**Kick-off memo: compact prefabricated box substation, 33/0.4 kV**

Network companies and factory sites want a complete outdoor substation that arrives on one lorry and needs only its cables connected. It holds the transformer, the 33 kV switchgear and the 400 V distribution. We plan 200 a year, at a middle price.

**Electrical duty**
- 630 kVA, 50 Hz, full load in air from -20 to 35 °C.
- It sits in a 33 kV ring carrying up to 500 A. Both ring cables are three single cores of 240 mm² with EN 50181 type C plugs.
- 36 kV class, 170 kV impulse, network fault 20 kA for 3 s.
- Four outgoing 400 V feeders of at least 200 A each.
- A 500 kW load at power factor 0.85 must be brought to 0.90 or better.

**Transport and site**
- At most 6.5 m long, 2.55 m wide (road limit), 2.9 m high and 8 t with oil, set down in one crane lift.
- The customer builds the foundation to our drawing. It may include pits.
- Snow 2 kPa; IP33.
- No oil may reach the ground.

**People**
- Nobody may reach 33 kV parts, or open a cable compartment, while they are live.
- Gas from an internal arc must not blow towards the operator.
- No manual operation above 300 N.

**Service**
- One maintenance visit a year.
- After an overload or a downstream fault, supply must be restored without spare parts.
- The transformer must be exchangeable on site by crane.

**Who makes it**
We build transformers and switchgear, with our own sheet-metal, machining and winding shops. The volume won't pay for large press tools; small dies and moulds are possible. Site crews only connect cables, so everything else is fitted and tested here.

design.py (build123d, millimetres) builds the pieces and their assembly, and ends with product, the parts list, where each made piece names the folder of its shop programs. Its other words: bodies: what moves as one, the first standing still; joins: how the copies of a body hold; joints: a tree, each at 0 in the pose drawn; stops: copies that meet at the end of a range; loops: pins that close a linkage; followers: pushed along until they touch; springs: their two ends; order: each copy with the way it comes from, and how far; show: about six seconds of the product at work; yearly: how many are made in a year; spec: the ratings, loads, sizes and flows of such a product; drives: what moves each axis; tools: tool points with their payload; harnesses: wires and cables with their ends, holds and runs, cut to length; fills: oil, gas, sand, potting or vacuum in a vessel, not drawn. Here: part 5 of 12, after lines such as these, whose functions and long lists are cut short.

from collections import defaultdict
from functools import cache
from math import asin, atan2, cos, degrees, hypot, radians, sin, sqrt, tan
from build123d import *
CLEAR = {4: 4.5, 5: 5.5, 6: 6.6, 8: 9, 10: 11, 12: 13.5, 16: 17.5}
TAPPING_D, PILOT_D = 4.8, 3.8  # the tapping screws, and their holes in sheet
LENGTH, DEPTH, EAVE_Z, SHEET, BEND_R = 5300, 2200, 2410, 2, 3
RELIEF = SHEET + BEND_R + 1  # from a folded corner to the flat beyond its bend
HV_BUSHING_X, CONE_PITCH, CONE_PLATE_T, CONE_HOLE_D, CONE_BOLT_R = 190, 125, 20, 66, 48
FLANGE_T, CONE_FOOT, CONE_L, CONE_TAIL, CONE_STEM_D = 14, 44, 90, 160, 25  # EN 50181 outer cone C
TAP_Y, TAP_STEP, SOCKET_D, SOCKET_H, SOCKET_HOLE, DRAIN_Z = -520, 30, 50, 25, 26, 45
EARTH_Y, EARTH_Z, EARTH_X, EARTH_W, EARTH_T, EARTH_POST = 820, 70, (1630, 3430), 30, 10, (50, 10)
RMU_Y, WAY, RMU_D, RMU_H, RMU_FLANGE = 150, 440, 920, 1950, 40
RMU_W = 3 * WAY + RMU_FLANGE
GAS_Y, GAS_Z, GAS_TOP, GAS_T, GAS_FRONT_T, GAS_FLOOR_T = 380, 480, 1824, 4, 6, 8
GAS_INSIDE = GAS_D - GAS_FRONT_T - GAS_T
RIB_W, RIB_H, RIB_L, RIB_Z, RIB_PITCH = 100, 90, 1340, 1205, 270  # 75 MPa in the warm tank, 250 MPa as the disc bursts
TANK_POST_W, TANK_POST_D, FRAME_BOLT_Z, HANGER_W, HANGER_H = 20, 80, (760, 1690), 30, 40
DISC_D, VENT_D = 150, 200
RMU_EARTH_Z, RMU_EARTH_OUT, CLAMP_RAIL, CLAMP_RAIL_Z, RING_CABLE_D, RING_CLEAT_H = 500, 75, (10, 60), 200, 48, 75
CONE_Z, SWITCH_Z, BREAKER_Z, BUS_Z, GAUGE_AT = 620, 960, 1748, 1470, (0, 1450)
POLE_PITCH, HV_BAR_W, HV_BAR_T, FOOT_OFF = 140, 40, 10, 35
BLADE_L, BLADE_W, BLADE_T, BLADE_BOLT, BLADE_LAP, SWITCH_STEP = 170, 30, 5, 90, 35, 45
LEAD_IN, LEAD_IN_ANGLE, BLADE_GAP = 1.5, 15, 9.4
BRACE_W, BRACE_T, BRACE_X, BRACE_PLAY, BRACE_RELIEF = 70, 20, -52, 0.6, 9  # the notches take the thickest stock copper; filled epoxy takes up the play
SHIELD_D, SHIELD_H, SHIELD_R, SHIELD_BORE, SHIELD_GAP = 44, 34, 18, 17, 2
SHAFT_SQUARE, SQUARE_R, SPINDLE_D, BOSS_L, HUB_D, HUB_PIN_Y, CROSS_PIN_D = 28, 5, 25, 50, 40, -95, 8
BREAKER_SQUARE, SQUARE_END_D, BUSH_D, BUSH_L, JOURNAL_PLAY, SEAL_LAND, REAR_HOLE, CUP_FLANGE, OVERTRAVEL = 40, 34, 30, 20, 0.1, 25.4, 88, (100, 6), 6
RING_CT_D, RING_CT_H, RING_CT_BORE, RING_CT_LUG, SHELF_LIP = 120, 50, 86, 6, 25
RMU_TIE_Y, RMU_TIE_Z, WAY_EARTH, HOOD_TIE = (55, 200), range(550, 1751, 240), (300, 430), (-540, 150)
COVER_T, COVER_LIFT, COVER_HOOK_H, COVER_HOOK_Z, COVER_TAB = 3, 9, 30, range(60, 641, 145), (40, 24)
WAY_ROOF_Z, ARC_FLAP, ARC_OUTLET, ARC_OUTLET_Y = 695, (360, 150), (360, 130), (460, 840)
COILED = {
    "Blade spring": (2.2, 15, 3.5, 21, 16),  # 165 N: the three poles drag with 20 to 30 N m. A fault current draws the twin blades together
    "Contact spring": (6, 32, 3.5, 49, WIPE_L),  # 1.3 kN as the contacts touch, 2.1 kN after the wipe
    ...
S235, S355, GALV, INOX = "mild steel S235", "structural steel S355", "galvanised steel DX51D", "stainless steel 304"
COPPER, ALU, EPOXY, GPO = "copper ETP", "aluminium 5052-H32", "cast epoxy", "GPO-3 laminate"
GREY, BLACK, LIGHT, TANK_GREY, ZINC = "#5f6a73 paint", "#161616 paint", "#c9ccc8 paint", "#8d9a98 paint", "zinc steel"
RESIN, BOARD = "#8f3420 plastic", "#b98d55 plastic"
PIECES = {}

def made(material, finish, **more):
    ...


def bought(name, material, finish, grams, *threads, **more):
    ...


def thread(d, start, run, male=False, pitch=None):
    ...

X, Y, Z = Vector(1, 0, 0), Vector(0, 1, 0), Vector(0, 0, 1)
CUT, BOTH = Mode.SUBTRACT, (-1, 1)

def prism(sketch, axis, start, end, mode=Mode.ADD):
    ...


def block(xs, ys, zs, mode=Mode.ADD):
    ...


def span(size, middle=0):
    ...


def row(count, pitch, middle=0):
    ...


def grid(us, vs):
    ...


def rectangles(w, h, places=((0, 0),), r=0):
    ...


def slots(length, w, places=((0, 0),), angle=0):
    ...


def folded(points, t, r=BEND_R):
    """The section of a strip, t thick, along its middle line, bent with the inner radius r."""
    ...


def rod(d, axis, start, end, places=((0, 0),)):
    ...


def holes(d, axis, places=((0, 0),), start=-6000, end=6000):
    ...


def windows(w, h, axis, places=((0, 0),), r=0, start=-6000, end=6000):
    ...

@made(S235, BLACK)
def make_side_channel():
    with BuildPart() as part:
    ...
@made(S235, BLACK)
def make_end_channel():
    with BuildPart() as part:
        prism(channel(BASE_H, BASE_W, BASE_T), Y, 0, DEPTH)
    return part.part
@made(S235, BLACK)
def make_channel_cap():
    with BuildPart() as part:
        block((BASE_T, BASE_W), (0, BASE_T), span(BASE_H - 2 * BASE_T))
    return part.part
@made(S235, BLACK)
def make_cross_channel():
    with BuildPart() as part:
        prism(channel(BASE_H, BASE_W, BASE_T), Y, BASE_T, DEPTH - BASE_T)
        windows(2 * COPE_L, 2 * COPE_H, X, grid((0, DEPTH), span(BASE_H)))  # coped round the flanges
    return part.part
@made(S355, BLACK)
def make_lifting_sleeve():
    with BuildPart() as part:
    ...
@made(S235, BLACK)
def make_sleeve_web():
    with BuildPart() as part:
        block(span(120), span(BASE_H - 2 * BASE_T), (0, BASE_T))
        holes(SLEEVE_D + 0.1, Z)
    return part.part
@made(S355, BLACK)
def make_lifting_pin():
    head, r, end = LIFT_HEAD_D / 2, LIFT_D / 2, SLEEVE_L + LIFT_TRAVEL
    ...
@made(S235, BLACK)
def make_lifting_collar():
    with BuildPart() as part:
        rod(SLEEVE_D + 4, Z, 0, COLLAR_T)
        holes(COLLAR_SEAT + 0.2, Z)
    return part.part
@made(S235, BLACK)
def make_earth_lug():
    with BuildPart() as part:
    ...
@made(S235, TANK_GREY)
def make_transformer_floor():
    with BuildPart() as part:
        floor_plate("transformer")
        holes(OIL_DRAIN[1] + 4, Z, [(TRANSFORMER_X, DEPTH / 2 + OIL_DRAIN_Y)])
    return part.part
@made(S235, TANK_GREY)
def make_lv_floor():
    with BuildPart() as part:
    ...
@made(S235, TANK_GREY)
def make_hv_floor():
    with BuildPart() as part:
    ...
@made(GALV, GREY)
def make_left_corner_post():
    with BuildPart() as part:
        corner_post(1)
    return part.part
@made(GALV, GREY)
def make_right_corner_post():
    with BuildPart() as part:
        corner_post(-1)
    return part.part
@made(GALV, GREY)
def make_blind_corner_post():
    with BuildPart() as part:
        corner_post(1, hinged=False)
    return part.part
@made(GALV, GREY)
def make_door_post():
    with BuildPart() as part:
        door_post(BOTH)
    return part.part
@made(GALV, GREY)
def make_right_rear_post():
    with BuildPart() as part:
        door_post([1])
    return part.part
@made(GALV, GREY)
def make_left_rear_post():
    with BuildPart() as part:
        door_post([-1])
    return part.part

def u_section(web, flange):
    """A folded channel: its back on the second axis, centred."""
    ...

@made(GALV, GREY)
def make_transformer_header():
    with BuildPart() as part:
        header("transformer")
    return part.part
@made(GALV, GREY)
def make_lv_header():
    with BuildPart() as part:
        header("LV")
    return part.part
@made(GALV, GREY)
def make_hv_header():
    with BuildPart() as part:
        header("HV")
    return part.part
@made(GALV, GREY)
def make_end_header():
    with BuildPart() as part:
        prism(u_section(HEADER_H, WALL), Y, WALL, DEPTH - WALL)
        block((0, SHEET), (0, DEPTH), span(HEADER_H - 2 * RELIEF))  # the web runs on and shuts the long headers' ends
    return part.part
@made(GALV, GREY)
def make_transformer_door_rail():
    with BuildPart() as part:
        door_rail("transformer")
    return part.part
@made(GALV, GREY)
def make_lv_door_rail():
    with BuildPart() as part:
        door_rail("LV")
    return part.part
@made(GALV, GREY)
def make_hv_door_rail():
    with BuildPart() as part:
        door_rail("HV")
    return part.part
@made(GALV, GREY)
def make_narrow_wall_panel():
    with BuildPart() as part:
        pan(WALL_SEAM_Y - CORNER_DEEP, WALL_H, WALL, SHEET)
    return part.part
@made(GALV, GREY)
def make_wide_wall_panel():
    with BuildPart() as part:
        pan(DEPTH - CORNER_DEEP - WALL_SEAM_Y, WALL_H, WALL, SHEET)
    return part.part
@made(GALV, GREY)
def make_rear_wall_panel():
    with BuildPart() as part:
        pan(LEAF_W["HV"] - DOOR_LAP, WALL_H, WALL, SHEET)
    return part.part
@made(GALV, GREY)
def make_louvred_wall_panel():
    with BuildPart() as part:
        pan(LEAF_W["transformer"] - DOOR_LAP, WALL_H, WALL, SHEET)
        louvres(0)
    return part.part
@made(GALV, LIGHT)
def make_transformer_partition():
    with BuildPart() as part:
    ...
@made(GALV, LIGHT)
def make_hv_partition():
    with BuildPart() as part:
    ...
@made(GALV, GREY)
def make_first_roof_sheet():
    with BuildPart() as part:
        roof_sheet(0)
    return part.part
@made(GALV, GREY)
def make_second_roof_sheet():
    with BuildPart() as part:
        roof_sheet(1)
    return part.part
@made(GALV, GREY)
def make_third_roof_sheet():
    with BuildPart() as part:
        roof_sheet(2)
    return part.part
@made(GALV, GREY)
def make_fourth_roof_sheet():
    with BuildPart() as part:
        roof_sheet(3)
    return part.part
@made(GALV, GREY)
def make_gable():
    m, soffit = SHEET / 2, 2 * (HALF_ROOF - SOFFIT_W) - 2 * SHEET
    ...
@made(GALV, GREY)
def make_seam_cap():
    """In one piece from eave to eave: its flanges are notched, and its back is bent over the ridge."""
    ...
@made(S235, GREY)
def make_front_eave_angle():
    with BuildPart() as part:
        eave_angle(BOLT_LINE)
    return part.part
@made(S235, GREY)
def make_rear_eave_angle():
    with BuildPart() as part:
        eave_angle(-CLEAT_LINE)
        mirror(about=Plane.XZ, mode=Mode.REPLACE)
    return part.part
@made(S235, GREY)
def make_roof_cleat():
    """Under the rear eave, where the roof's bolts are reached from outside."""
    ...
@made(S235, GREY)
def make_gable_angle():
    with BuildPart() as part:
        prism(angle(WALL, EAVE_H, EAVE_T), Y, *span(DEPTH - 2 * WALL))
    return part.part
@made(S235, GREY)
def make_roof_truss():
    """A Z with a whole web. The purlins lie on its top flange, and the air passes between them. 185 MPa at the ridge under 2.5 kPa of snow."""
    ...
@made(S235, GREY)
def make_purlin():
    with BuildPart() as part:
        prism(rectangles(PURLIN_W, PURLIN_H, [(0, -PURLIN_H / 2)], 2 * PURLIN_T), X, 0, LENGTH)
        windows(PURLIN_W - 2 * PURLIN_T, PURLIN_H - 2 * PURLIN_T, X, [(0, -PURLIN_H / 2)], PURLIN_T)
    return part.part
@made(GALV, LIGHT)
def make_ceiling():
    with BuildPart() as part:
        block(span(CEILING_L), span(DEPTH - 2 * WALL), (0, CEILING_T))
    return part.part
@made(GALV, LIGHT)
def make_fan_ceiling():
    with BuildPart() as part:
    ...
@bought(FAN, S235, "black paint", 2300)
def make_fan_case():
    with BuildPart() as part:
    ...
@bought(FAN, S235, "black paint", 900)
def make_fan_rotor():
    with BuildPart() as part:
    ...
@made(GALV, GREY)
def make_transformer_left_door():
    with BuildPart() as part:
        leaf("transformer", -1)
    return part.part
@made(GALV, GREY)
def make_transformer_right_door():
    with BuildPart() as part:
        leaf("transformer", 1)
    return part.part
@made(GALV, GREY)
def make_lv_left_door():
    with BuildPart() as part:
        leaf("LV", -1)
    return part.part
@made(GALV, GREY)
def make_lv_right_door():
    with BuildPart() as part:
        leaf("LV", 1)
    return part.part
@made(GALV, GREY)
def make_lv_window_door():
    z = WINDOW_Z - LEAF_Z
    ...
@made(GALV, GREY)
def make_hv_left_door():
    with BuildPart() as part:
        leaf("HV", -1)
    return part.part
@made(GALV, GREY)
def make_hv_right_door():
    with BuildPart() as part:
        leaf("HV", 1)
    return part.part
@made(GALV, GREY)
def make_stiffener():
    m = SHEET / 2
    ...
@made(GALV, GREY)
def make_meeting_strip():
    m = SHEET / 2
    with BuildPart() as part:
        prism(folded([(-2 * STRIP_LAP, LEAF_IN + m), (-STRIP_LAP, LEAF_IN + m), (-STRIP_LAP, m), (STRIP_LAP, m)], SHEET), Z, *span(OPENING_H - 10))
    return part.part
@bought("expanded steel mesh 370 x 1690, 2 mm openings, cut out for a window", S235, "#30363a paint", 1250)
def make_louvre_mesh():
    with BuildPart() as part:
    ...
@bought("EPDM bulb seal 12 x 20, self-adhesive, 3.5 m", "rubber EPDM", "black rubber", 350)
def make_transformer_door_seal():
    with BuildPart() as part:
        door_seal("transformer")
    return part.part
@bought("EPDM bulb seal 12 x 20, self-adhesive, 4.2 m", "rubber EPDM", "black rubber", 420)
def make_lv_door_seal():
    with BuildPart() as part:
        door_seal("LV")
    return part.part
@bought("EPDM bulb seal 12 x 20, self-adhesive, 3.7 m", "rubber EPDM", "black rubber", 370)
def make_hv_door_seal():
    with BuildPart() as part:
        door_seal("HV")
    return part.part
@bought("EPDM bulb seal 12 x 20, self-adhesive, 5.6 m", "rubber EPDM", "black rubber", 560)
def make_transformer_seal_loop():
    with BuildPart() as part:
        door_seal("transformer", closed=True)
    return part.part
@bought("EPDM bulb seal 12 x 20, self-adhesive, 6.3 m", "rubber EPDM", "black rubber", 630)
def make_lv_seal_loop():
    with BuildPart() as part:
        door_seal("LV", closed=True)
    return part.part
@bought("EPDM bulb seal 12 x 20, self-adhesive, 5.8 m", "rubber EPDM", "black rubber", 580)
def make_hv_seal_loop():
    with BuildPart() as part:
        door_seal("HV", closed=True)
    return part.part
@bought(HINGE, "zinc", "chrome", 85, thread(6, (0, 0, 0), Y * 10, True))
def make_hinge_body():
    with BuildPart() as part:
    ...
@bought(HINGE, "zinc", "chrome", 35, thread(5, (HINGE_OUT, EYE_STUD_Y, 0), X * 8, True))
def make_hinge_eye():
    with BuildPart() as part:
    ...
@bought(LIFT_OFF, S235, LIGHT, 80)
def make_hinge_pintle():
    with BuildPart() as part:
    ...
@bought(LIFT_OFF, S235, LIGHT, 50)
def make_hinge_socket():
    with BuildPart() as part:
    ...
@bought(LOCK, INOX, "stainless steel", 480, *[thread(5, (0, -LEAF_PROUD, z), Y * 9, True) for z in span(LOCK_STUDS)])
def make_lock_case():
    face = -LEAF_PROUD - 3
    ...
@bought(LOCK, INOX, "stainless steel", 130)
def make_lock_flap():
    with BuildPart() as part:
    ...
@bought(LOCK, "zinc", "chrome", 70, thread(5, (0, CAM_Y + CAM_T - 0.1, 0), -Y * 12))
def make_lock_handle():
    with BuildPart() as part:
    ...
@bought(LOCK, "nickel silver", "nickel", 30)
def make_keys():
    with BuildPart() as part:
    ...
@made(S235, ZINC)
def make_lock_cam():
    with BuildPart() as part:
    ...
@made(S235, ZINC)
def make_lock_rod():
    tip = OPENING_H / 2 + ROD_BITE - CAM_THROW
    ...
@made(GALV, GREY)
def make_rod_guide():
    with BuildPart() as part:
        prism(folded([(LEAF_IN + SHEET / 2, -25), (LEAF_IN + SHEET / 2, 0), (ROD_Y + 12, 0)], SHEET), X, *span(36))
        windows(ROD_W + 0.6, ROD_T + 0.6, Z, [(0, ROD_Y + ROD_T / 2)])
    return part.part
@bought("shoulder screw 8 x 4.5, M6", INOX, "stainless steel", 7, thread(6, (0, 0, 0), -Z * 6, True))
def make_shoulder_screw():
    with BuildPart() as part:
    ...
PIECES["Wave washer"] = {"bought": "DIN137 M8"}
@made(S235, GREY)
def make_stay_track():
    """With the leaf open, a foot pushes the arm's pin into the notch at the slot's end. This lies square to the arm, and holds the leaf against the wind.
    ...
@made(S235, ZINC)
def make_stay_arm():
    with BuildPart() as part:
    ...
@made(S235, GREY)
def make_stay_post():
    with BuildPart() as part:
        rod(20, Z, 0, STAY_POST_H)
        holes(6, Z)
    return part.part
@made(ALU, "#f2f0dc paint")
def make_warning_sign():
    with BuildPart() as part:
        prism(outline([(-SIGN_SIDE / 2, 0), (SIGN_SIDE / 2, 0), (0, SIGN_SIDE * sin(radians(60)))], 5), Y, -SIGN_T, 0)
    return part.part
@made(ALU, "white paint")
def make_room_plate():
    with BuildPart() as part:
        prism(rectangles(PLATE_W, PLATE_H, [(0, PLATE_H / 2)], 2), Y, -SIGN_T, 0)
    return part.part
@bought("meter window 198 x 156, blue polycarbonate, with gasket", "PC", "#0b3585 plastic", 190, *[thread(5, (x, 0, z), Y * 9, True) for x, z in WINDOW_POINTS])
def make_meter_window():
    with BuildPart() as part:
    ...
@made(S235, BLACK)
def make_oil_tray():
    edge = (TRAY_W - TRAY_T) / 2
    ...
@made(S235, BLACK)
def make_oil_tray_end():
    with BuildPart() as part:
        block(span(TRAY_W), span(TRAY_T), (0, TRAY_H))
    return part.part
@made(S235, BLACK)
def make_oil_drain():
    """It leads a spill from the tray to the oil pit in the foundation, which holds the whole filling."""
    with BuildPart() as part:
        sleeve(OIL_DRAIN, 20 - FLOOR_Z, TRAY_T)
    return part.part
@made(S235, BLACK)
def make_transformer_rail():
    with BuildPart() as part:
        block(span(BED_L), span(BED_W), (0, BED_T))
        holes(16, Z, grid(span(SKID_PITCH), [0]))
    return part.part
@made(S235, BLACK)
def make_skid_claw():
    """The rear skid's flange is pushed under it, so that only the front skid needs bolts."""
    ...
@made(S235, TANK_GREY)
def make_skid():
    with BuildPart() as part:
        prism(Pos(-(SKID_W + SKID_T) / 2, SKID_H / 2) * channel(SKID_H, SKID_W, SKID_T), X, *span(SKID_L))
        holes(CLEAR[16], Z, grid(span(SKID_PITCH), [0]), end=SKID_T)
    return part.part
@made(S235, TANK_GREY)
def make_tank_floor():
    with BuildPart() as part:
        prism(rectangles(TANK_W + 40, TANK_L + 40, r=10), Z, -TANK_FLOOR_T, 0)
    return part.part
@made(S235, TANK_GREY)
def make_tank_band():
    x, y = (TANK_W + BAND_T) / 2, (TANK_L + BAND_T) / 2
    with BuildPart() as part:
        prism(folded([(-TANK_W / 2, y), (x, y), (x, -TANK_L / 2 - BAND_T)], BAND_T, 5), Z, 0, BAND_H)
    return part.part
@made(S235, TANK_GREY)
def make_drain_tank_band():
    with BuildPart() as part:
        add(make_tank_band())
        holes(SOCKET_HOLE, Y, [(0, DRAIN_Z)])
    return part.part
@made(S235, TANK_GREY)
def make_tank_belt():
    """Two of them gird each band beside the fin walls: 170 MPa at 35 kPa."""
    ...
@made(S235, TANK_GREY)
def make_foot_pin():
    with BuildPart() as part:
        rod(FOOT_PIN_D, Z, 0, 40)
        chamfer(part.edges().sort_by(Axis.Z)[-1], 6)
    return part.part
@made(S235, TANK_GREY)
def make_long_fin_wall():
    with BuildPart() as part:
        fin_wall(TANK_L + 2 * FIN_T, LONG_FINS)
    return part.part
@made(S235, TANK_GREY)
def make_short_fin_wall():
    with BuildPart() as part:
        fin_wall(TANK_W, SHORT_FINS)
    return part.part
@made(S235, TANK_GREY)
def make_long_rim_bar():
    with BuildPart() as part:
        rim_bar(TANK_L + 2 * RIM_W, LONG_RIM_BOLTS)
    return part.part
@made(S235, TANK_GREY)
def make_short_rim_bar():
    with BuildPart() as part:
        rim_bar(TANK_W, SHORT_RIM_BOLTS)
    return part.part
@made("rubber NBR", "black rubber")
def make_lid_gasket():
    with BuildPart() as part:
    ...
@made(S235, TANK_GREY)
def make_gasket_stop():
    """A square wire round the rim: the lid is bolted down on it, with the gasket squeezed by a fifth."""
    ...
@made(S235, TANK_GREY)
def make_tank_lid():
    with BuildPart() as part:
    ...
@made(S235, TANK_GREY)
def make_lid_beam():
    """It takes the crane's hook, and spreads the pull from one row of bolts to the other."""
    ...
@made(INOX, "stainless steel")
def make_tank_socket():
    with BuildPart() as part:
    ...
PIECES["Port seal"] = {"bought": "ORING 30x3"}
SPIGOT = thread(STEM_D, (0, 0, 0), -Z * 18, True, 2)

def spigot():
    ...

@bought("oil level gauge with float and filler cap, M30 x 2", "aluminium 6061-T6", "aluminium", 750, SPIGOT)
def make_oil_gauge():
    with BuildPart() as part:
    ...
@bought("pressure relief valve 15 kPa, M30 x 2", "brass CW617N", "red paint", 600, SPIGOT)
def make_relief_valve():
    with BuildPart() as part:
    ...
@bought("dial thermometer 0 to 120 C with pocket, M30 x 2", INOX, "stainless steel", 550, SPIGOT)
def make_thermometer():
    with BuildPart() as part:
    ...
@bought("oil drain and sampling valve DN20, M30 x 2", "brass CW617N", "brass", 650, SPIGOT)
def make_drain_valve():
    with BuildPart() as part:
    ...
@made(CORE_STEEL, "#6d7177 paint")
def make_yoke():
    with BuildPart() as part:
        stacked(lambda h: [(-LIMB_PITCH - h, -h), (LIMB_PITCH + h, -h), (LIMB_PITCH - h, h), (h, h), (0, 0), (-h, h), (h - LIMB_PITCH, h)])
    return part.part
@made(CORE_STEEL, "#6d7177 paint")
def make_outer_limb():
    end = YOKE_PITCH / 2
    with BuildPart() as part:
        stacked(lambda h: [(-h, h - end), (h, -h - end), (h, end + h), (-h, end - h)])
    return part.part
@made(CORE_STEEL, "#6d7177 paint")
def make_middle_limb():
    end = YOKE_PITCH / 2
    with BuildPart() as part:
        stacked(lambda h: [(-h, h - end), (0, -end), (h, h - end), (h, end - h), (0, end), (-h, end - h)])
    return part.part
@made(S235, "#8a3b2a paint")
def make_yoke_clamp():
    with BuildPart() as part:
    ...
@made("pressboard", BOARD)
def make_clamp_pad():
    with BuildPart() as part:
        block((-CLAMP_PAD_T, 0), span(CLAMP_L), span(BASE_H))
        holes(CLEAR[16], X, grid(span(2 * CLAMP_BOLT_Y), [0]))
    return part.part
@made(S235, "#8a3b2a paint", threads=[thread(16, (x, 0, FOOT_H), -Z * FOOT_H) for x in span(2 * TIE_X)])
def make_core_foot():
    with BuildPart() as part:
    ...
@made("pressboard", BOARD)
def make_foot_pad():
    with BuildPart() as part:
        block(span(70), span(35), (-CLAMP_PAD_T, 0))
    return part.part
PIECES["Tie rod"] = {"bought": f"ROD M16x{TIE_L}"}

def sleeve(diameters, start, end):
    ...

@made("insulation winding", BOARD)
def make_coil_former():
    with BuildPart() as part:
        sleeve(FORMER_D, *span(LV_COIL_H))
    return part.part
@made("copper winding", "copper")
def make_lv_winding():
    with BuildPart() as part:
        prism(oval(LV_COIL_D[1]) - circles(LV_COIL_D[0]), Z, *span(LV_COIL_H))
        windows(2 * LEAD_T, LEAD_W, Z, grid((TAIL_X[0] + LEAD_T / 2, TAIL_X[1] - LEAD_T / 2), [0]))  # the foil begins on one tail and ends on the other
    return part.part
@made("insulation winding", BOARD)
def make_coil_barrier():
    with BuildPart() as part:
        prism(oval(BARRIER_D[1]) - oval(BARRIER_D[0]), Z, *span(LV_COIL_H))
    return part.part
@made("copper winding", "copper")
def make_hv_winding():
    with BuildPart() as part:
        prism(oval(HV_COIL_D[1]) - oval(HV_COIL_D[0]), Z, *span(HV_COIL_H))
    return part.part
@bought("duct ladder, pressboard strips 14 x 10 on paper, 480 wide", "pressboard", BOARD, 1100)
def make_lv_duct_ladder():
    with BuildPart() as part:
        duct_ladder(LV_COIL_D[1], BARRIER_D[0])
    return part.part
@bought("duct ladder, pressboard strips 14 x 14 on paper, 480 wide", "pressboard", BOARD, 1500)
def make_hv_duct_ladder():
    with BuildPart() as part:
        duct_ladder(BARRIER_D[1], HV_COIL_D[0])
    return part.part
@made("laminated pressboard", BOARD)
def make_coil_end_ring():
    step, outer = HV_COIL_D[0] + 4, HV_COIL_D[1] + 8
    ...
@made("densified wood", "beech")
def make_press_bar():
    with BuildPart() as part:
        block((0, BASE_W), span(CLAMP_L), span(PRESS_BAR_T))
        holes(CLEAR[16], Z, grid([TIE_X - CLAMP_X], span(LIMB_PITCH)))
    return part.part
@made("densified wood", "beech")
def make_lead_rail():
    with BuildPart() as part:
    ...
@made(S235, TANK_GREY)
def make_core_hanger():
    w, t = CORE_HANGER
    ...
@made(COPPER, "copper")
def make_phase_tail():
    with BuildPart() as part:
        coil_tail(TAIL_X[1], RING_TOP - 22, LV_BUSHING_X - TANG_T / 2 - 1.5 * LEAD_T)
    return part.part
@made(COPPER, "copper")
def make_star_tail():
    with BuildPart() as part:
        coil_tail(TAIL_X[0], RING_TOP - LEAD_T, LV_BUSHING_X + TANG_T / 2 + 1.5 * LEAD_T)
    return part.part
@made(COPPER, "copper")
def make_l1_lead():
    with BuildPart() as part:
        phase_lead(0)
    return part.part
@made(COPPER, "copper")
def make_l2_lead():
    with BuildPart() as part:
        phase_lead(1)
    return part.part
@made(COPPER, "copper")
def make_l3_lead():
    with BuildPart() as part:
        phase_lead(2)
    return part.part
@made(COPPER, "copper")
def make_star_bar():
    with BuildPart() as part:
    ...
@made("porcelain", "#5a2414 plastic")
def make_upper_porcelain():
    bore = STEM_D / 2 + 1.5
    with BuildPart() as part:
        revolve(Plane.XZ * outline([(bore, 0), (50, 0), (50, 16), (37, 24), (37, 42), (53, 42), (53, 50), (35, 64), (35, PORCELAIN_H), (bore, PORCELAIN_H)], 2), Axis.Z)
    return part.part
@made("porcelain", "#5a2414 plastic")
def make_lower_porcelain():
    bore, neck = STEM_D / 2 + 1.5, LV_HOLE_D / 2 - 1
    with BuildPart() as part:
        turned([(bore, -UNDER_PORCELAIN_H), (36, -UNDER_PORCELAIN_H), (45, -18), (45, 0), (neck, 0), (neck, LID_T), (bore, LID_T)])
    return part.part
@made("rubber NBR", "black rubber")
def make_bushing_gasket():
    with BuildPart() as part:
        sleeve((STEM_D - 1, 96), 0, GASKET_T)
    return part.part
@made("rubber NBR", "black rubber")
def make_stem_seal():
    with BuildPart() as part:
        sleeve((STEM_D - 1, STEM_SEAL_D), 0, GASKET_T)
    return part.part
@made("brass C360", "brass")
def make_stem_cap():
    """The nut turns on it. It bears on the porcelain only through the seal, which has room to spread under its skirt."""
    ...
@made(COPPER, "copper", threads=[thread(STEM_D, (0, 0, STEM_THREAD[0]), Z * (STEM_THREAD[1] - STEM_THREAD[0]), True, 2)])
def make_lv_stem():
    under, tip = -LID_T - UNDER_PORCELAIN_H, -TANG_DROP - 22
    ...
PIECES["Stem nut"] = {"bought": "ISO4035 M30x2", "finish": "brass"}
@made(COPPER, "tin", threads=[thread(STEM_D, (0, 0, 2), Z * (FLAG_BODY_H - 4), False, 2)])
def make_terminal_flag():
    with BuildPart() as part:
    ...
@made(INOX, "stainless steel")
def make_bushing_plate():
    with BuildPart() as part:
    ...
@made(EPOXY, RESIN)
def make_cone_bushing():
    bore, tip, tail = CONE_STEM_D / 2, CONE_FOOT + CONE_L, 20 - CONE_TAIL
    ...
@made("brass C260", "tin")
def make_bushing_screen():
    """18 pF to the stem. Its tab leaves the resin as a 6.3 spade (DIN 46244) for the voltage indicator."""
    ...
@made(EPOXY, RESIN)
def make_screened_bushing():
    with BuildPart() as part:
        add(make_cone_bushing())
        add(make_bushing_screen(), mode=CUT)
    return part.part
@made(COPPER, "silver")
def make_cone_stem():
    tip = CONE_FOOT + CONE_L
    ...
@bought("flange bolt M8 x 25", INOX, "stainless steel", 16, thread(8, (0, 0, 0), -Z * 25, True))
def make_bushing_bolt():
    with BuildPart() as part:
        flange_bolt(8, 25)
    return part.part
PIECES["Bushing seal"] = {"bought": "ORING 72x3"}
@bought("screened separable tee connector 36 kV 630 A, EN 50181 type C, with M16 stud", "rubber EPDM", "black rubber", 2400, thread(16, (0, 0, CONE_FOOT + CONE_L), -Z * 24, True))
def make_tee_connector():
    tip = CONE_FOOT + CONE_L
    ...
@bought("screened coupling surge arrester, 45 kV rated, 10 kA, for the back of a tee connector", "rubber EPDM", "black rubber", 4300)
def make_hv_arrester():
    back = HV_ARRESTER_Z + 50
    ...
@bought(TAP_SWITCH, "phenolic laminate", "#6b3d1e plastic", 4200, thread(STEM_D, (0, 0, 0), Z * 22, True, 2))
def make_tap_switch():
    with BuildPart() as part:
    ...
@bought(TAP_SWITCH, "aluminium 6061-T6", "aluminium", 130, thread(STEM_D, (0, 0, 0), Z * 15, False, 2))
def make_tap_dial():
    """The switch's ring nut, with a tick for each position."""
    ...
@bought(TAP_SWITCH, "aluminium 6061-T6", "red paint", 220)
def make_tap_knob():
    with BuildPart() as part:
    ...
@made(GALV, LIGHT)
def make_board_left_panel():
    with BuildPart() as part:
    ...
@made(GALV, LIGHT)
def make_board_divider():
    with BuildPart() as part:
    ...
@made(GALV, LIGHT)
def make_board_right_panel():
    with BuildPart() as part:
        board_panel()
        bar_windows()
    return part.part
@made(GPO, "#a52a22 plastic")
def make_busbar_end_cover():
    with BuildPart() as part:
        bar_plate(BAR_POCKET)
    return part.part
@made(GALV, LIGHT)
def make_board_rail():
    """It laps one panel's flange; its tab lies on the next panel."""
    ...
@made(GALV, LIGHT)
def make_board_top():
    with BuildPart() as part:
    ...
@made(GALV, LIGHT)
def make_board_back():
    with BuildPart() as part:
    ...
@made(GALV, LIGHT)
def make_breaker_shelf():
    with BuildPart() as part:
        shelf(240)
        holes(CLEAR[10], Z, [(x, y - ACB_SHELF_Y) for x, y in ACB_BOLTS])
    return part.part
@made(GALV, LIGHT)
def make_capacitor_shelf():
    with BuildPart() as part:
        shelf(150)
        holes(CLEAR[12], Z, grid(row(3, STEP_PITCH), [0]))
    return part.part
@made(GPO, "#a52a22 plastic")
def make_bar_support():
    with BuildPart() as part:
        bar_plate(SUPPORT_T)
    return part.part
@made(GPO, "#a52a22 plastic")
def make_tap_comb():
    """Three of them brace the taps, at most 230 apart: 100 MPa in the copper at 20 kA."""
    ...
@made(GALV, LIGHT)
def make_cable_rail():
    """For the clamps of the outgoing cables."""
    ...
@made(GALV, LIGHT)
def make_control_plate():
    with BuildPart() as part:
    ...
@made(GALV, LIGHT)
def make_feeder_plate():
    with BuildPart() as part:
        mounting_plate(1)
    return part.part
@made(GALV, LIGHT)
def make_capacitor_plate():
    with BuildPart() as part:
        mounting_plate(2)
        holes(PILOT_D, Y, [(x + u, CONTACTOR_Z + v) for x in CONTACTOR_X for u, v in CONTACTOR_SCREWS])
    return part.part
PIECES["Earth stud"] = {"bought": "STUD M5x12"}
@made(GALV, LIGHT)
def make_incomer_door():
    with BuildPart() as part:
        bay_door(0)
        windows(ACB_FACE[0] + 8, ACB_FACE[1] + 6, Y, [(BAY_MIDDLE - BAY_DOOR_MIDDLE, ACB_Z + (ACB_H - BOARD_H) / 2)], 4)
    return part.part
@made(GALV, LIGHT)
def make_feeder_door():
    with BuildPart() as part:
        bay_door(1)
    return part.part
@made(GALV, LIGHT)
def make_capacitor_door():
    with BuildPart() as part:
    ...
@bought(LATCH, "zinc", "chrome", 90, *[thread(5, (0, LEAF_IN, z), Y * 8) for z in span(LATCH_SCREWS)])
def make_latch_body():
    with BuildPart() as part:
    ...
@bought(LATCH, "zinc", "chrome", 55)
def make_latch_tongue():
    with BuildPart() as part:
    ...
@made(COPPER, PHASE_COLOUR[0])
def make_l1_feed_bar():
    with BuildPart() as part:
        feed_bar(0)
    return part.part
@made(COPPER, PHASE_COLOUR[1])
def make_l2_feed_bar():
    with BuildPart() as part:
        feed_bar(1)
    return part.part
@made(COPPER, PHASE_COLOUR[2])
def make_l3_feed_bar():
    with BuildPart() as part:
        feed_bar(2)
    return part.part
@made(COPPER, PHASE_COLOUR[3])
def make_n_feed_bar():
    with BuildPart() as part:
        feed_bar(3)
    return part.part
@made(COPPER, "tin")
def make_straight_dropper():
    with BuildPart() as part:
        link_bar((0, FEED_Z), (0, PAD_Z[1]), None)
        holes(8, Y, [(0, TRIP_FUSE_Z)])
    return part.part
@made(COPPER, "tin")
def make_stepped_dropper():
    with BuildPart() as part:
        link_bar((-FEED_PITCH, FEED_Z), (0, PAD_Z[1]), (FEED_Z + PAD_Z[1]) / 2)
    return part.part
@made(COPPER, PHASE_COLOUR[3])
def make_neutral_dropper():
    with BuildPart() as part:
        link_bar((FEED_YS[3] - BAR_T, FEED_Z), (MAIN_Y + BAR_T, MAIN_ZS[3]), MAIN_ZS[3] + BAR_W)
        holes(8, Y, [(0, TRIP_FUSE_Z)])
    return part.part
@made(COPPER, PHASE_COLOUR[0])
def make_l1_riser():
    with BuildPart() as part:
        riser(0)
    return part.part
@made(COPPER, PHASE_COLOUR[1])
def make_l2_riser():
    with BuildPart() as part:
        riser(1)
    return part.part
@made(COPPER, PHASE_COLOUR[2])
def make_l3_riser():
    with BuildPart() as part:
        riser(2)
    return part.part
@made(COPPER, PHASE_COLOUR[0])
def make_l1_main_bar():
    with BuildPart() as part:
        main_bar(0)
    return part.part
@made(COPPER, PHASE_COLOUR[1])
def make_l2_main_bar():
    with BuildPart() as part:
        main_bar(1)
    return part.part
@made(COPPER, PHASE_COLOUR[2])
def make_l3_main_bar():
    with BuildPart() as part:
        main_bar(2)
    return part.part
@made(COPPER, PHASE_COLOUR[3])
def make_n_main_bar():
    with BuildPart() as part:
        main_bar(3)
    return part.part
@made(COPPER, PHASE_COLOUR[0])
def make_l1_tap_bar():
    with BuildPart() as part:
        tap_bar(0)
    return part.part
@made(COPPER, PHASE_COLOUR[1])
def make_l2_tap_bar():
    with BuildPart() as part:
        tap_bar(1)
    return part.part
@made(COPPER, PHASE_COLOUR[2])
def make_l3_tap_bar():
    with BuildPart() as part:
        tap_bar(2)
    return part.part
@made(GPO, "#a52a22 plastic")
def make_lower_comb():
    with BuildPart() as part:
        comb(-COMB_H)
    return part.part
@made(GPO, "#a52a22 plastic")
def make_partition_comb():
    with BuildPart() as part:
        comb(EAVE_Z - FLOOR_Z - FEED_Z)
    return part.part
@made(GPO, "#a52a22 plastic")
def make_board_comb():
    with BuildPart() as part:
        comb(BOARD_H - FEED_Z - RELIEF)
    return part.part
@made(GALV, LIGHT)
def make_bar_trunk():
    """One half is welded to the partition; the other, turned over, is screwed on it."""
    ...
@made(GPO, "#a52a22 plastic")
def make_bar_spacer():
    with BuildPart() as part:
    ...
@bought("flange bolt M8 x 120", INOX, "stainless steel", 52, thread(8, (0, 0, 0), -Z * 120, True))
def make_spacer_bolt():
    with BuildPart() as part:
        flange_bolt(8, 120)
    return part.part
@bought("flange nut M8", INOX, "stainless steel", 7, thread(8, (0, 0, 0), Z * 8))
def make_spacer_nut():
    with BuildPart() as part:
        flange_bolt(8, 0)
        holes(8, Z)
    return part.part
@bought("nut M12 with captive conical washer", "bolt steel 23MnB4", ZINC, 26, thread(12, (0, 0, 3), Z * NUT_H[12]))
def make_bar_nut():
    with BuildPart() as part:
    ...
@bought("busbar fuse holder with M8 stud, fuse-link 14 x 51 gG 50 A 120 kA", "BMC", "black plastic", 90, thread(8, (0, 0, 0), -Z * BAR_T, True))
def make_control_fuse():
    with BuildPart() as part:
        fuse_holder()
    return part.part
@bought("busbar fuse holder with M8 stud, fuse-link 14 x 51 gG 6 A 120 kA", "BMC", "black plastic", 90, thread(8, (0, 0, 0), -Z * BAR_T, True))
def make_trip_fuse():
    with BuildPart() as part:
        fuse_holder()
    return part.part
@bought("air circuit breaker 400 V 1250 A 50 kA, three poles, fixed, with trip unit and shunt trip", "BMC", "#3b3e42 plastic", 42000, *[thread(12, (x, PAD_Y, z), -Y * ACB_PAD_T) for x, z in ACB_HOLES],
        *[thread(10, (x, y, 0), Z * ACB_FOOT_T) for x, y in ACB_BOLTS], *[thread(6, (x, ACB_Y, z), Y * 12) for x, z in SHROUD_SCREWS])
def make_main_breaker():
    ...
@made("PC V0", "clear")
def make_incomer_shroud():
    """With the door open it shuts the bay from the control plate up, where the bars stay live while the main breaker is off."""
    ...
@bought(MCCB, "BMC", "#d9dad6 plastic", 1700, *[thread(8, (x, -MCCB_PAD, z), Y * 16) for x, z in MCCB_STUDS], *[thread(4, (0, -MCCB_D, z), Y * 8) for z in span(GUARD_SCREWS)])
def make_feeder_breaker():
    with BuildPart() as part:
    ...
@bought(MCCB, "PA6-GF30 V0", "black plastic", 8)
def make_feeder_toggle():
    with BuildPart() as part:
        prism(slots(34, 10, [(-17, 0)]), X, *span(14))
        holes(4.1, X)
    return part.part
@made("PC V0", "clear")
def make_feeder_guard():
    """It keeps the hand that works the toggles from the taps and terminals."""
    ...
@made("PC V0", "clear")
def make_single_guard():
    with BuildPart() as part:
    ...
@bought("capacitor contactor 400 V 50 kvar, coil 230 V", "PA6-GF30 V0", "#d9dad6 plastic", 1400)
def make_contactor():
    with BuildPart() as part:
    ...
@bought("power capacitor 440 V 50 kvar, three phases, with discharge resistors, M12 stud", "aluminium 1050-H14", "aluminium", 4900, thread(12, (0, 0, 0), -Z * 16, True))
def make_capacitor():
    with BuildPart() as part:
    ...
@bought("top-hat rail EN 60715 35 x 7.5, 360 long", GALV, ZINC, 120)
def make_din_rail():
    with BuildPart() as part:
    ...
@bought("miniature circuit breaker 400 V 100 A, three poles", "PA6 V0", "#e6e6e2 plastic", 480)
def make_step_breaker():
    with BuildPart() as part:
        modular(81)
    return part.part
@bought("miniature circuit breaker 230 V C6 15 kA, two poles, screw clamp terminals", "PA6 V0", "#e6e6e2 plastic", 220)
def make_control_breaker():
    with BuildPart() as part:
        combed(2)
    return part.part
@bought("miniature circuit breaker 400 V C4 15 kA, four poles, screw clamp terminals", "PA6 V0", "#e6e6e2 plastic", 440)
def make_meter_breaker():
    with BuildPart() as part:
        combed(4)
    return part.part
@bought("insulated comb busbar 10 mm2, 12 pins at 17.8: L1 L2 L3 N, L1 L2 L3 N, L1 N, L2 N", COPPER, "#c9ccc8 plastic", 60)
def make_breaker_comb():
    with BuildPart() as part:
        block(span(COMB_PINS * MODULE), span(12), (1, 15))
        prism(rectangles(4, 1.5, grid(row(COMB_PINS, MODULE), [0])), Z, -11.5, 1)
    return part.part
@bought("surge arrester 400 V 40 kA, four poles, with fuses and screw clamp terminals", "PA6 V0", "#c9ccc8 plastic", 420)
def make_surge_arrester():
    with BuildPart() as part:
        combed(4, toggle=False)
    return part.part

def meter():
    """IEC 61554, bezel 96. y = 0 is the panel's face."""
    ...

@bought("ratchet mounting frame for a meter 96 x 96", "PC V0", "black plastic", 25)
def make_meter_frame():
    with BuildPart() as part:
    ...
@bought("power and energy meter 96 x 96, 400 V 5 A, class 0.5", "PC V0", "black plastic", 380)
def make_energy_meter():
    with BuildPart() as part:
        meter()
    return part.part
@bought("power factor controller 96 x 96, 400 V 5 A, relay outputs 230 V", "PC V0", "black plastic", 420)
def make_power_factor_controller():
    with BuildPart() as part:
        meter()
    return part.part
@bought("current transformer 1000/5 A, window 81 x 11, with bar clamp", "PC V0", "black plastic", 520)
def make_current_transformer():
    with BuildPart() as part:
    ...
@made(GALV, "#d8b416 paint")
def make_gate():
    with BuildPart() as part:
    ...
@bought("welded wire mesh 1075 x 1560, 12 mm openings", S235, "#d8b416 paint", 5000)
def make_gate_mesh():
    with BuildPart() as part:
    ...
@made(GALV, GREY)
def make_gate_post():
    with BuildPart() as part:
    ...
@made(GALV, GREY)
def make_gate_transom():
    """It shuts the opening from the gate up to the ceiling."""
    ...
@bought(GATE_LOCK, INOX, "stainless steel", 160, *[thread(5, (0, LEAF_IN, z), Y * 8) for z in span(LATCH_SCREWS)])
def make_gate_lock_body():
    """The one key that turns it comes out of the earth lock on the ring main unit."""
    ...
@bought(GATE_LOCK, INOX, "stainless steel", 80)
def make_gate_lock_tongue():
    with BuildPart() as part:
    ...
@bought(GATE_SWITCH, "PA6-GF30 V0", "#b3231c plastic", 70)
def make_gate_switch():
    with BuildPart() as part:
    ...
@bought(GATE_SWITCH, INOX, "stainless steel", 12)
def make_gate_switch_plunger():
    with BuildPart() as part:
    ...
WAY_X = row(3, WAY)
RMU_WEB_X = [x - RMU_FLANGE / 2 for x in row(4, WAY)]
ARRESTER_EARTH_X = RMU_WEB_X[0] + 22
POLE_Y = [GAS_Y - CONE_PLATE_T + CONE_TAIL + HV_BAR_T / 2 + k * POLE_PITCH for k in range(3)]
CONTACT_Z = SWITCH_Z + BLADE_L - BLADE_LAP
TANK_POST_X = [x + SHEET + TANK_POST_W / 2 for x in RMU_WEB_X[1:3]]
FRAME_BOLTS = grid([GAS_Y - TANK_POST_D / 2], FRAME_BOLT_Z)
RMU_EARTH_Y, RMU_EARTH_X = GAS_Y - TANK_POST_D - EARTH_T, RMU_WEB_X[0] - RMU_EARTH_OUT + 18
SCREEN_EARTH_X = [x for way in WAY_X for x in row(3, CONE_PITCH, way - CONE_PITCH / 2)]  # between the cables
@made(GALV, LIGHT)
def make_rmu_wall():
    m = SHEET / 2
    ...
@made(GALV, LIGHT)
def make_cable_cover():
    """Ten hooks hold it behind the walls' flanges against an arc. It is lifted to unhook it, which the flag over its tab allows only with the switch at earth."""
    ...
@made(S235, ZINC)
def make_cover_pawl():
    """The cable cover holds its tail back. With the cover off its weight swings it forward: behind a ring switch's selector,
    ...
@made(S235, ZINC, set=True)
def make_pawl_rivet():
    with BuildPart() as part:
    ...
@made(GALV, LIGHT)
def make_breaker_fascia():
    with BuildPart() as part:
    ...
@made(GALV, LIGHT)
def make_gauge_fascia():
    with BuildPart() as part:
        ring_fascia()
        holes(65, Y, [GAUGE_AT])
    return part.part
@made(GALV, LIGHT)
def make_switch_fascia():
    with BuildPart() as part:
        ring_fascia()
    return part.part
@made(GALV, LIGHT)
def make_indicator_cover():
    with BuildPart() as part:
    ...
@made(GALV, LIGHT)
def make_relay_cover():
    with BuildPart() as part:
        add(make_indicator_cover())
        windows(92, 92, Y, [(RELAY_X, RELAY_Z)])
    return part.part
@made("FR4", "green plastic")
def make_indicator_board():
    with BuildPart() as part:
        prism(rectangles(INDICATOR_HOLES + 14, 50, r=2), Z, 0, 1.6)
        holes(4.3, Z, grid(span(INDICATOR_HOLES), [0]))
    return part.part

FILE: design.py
PIECES["Board standoff"] = {"bought": "STANDOFF M4x16"}


@cache
def make_board_standoff():
    with BuildPart() as part:
        sleeve((4, 7.1), 0, 16)
    return part.part


@bought("self-powered overcurrent and earth fault relay 96 x 96, capacitor trip output 24 V 2 J, remote trip input 230 V that powers it", "PC V0", "black plastic", 450)
def make_protection_relay():
    with BuildPart() as part:
        meter()
    return part.part


@made(GALV, LIGHT)
def make_rmu_hood():
    with BuildPart() as part:
        block(span(RMU_W), (0, GAS_Y + GAS_FRONT_T), (RMU_H, RMU_H + SHEET))
        windows(8, 3, Z, grid(HOOD_TIE[:1], span(9, HOOD_TIE[1])))
    return part.part


@made(GALV, LIGHT)
def make_arc_shield():
    """The back of a ring way. Its two flaps are cut free but for two webs each; an arc folds them back at 1 kPa, and its gas goes under the tank and down into the cable pit."""
    (w, h), x = ARC_FLAP, (SHEET + WAY) / 2
    with BuildPart() as part:
        block((SHEET, WAY), (0, SHEET), (RELIEF, GAS_Z))
        for z in span(h + 30, GAS_Z / 2):
            prism(rectangles(w + 2 * SHEET, h + 2 * SHEET, [(x, z)]) - rectangles(w, h, [(x, z)]) - rectangles(3, 10, grid(span(w - 60, x), [z + h / 2])), Y, 0, SHEET, CUT)
    return part.part


@made(GALV, LIGHT)
def make_way_roof():
    """It parts a way's cable room from the drive above it."""
    m = COVER_T / 2
    with BuildPart() as part:
        prism(folded([(SHEET + m, 28), (SHEET + m, m), (GAS_Y - 1, m)], COVER_T), X, RELIEF, WAY)
        block((SHEET, RELIEF), (2 * RELIEF, GAS_Y - 1), (0, COVER_T))
        windows(2 * (SHEET + TANK_POST_W + 2), 2 * (TANK_POST_D + 2), Z, [(0, GAS_Y)])
        windows(28, 20, Z, [*grid([SHEET], RMU_TIE_Y), (WAY, RMU_TIE_Y[0])], 4)  # the leads pass along the walls
    return part.part


@made(GALV, LIGHT)
def make_plinth_back():
    """It shuts the room under the tank behind the ring ways."""
    with BuildPart() as part:
        block((RMU_WEB_X[1] - RELIEF, RMU_WEB_X[3] + SHEET + RELIEF), (RMU_D, RMU_D + COVER_T), (1, GAS_Z - 1))
    return part.part


@made(S235, TANK_GREY)
def make_vent_pipe():
    """It takes what the bursting disc lets out down through the floor, into the cable pit."""
    with BuildPart() as part:
        sleeve((VENT_D, VENT_D + 2 * SHEET), 0, GAS_Z - 1)
    return part.part


@made(COPPER, "copper")
def make_rmu_earth_bar():
    """It runs through the three cable rooms, with an M10 for each cable's screen."""
    with BuildPart() as part:
        block((RMU_WEB_X[0] - RMU_EARTH_OUT, RMU_WEB_X[3] + RELIEF), (0, EARTH_T), span(EARTH_W))
        holes(CLEAR[10], Y, grid(TANK_POST_X, [0]))
        holes(10, Y, grid([RMU_EARTH_X, ARRESTER_EARTH_X, *SCREEN_EARTH_X], [0]))
    return part.part


@made(S235, LIGHT)
def make_clamp_rail():
    with BuildPart() as part:
        block((RMU_WEB_X[1] - RELIEF, RMU_WEB_X[3] + RELIEF), (0, CLAMP_RAIL[0]), span(CLAMP_RAIL[1]))
        holes(8, Y, [(x, 0) for way in WAY_X[1:] for x in span(CONE_PITCH, way)])
    return part.part


@made(S235, LIGHT)
def make_link_rail():
    """It carries the cleat under the tees of the transformer's cables."""
    with BuildPart() as part:
        block((RMU_WEB_X[0] + SHEET - WAY_X[0], RMU_WEB_X[1] - WAY_X[0]), (0, CLAMP_RAIL[0]), span(CLAMP_RAIL[1]))
        holes(8, Y, grid(span(CONE_PITCH), [0]))
    return part.part


@made("PA6 cast", "black plastic")
def make_ring_cleat():
    """It presses a way's three cables, 1 x 240 mm2, on the clamp rail."""
    with BuildPart() as part:
        block(span(2 * CONE_PITCH + 90), (-RING_CLEAT_H, 0), span(40))
        prism(slots(RING_CABLE_D - 2, RING_CABLE_D, grid(row(3, CONE_PITCH), [0]), 90), Z, *span(40), CUT)
        holes(CLEAR[8], Y, grid(span(CONE_PITCH), [0]))
    return part.part


RING_CT_Y, RING_CT_Z = GAS_Y - CONE_PLATE_T - CONE_FOOT - 5, CONE_Z - RING_CT_D / 2  # the middle of its foot
RING_CT_POINTS = grid(span(CONE_PITCH), [-16])


@made(GALV, LIGHT)
def make_sensor_shelf():
    with BuildPart() as part:
        prism(Rot(0, 0, -90) * u_section(RING_CT_H, SHELF_LIP), X, RMU_WEB_X[0] + SHEET - WAY_X[0], RMU_WEB_X[1] - WAY_X[0])
        holes(PILOT_D, Y, RING_CT_POINTS, end=0)
    return part.part


@bought("three-phase bushing current transformer 16/0.3 A 5P80 for a self-powered relay, bores 86 at 125", EPOXY, RESIN, 5200)
def make_current_sensor():
    """It lies round the bushings, ahead of the cables' screens, so no screen current passes it; the tees plug in through its bores."""
    front = -RING_CT_H / 2
    with BuildPart() as part:
        prism(slots(2 * CONE_PITCH, RING_CT_D, [(0, RING_CT_D / 2)]), Y, *span(RING_CT_H))
        prism(rectangles(24, 2 * SHELF_LIP, grid(span(CONE_PITCH), [0]), 5), Y, front - RING_CT_LUG, front)
        block((CONE_PITCH, CONE_PITCH + RING_CT_D / 2), span(RING_CT_H), (0, 20))  # the secondary leads come out here
        holes(RING_CT_BORE, Y, grid(row(3, CONE_PITCH), [RING_CT_D / 2]))
        holes(CLEAR[5], Y, RING_CT_POINTS)
    return part.part


SHAFTS = [*grid(WAY_X, [SWITCH_Z]), (WAY_X[0], BREAKER_Z)]


@made(INOX, "stainless steel")
def make_gas_tank_back():
    """It goes on clear of the shafts, and the earthing beams pass through it."""
    with BuildPart() as part:
        block(span(RMU_W), (0, GAS_T), (GAS_Z, GAS_TOP))
        holes(REAR_HOLE, Y, SHAFTS)
        windows(EARTHING_BEAM[0] + 0.2, EARTHING_BEAM[1] + 0.2, Y, [(x + EARTHING_X + EARTHING_BEAM[0] / 2, SWITCH_Z) for x in WAY_X])
    return part.part


@made(INOX, "stainless steel")
def make_gas_tank_front():
    with BuildPart() as part:
        block(span(RMU_W), (0, GAS_FRONT_T), (GAS_Z, RMU_H))
        holes(CONE_HOLE_D, Y, [(x, CONE_Z) for way in WAY_X for x in row(3, CONE_PITCH, way)])
        holes(SPINDLE_D + 4, Y, SHAFTS)
        holes(SOCKET_HOLE, Y, [GAUGE_AT])
    return part.part


@made(INOX, "stainless steel")
def make_gas_tank_top():
    with BuildPart() as part:
        block(span(RMU_W), span(GAS_INSIDE), (0, GAS_T))
    return part.part


@made(INOX, "stainless steel")
def make_gas_tank_floor():
    with BuildPart() as part:
        block(span(RMU_W), span(GAS_INSIDE), (0, GAS_FLOOR_T))
        holes(DISC_D, Z)
    return part.part


@made(INOX, "stainless steel")
def make_gas_tank_end():
    with BuildPart() as part:
        block(span(GAS_T), span(GAS_INSIDE), (GAS_Z + GAS_FLOOR_T, GAS_TOP - GAS_T))
    return part.part


@made(INOX, "stainless steel")
def make_gas_tank_rib():
    edge, top = (RIB_W - GAS_T) / 2, RIB_H - GAS_T / 2
    with BuildPart() as part:
        prism(folded([(0, -edge), (top, -edge), (top, edge), (0, edge)], GAS_T, 5), Z, *span(RIB_L))
    return part.part


@made(INOX, "stainless steel")
def make_lifting_eye():
    with BuildPart() as part:
        block(span(12), span(100), (0, 50))
        rod(100, X, *span(12), [(0, 50)])
        holes(45, X, [(0, 52)])
    return part.part


@made(INOX, "stainless steel")
def make_gas_tank_post():
    """It stiffens the front, and takes the bolts of the frame and of the earth bar."""
    with BuildPart() as part:
        block(span(TANK_POST_W), (GAS_Y - TANK_POST_D, GAS_Y), (GAS_Z, GAS_TOP))
        holes(10, X, FRAME_BOLTS)
        holes(10, Y, [(0, RMU_EARTH_Z)], end=GAS_Y - TANK_POST_D + 22)
    return part.part


@made(INOX, "stainless steel")
def make_insulator_rail():
    with BuildPart() as part:
        block(span(HANGER_W), span(2 * POLE_PITCH + 60), (-HANGER_H, 0))
        holes(12, Z, grid([0], row(3, POLE_PITCH)), end=26 - HANGER_H)
    return part.part


@bought("bursting disc DN150, 2 bar, in a weld ring", INOX, "stainless steel", 800)
def make_bursting_disc():
    with BuildPart() as part:
        rod(180, Z, -12, 0)
        holes(DISC_D, Z, end=-0.5)
    return part.part


@bought("gas density gauge 63 mm with filling valve and stem, M30 x 2", INOX, "stainless steel", 900, SPIGOT)
def make_gas_gauge():
    face = GAS_Y - SOCKET_H + 8
    with BuildPart() as part:
        spigot()
        rod(14, Z, 14, face)
        rod(63, Z, face - 30, face)
        holes(55, Z, start=face - 2)
    return part.part


@bought("weld stud ISO 13918 M12 x 18", INOX, "stainless steel", 16, thread(12, (0, 0, 0), Z * 18, True))
def make_tank_stud():
    with BuildPart() as part:
        rod(12, Z, 0, 18)
    return part.part


# ======== Ring main unit: the path of the current
def conductor(k):
    """From a bushing's stem to the eye on which the blades turn."""
    x, y, knee, level = row(3, CONE_PITCH)[k], POLE_Y[k], SWITCH_Z - 160, CONE_Z + 80
    step = [(POLE_Y[0], level), (y, level)] if k else []
    prism(folded([(POLE_Y[0], CONE_Z - 20), *step, (y, level + 40)], HV_BAR_T, 12), X, *span(HV_BAR_W, x))
    prism(folded([(x, level + 40), *([(x, knee)] if x else []), (0, SWITCH_Z)], HV_BAR_W, 20), Y, *span(HV_BAR_T, y))
    rod(84, Y, *span(HV_BAR_T, y), [(0, SWITCH_Z)])
    lug = BRACE_X - BRACE_T - 4  # takes the brace
    prism(slots(-lug, HV_BAR_W, [(lug / 2, SWITCH_Z)]), Y, *span(HV_BAR_T, y))
    holes(41, Y, [(0, SWITCH_Z)])
    holes(CLEAR[12], Y, [(x, CONE_Z)])


@made(COPPER, "silver")
def make_l1_conductor():
    with BuildPart() as part:
        conductor(0)
    return part.part


@made(COPPER, "silver")
def make_l2_conductor():
    with BuildPart() as part:
        conductor(1)
    return part.part


@made(COPPER, "silver")
def make_l3_conductor():
    with BuildPart() as part:
        conductor(2)
    return part.part


@made(COPPER, "silver")
def make_switch_blade():
    with BuildPart() as part:
        prism(slots(BLADE_L - BLADE_W / 2, BLADE_W, [(0, (BLADE_L - BLADE_W / 2) / 2)], 90), Y, *span(BLADE_T))
        rod(72, Y, *span(BLADE_T))
        windows(SHAFT_SQUARE + 0.1, SHAFT_SQUARE + 0.1, Y, r=SQUARE_R)
        holes(CLEAR[8], Y, [(0, BLADE_BOLT)])
    return part.part


STUD_TOP, RIVET_D, RIVET_HEAD = BLADE_GAP + BLADE_T + COILED["Blade spring"][-1] + 10, CLEAR[8] - 0.1, (13, 2)


@made(INOX, "stainless steel", threads=[thread(8, (0, 0, STUD_TOP), -Z * 18, True)], set=True)
def make_blade_stud():
    """Riveted into one blade; its collar keeps the other off, so that the free tips stay wider than a contact's edge."""
    with BuildPart() as part:
        rod(8, Z, 0, STUD_TOP)
        chamfer(part.edges().sort_by(Axis.Z)[-1], 0.6)
        rod(14, Z, 0, BLADE_GAP)
        rod(RIVET_D, Z, -BLADE_T, 0)
        rod(RIVET_HEAD[0], Z, -BLADE_T - RIVET_HEAD[1], -BLADE_T)
    return part.part


SHIELD_SEAT = COILED["Blade spring"][-1] - SHIELD_GAP


@made("aluminium 6061-T6", "aluminium", threads=[thread(8, (0, 0, SHIELD_SEAT), Z * 13)])
def make_field_shield():
    """The nut of a blade's spring, set with thread lock. Its dome covers spring and stud: 10 kV/mm at 170 kV, where the gas holds 12.4."""
    with BuildPart() as part:
        rod(SHIELD_D, Z, 0, SHIELD_H)
        fillet(part.edges().sort_by(Axis.Z)[-1], SHIELD_R)
        fillet(part.edges().sort_by(Axis.Z)[0], 5)
        holes(SHIELD_BORE, Z, end=SHIELD_SEAT)
        holes(8, Z, end=SHIELD_SEAT + 15)
    return part.part


def coil_spring(name):
    wire, outer, *_, fitted = COILED[name]
    sleeve((outer - 2 * wire, outer), 0, fitted)


@made("spring steel", ZINC)
def make_blade_spring():
    with BuildPart() as part:
        coil_spring("Blade spring")
    return part.part


def lead_in():
    """What is ground off the edge of a contact, so that it parts the two blades."""
    edge, face, run = HV_BAR_W / 2, HV_BAR_T / 2, LEAD_IN / tan(radians(LEAD_IN_ANGLE))
    with BuildSketch() as sketch:
        Polygon((edge, face - LEAD_IN), (edge, face), (edge - run, face))
        mirror(about=Plane.XZ)
    return sketch.sketch


def fixed_contact(top):
    prism(folded([(0, CONTACT_Z), (0, top - HV_BAR_T / 2), (-FOOT_OFF - HV_BAR_W / 2, top - HV_BAR_T / 2)], HV_BAR_T, 12), X, *span(HV_BAR_W))
    prism(lead_in(), Z, CONTACT_Z, CONTACT_Z + HV_BAR_W, CUT)
    holes(CLEAR[12], Z, [(0, -FOOT_OFF)])
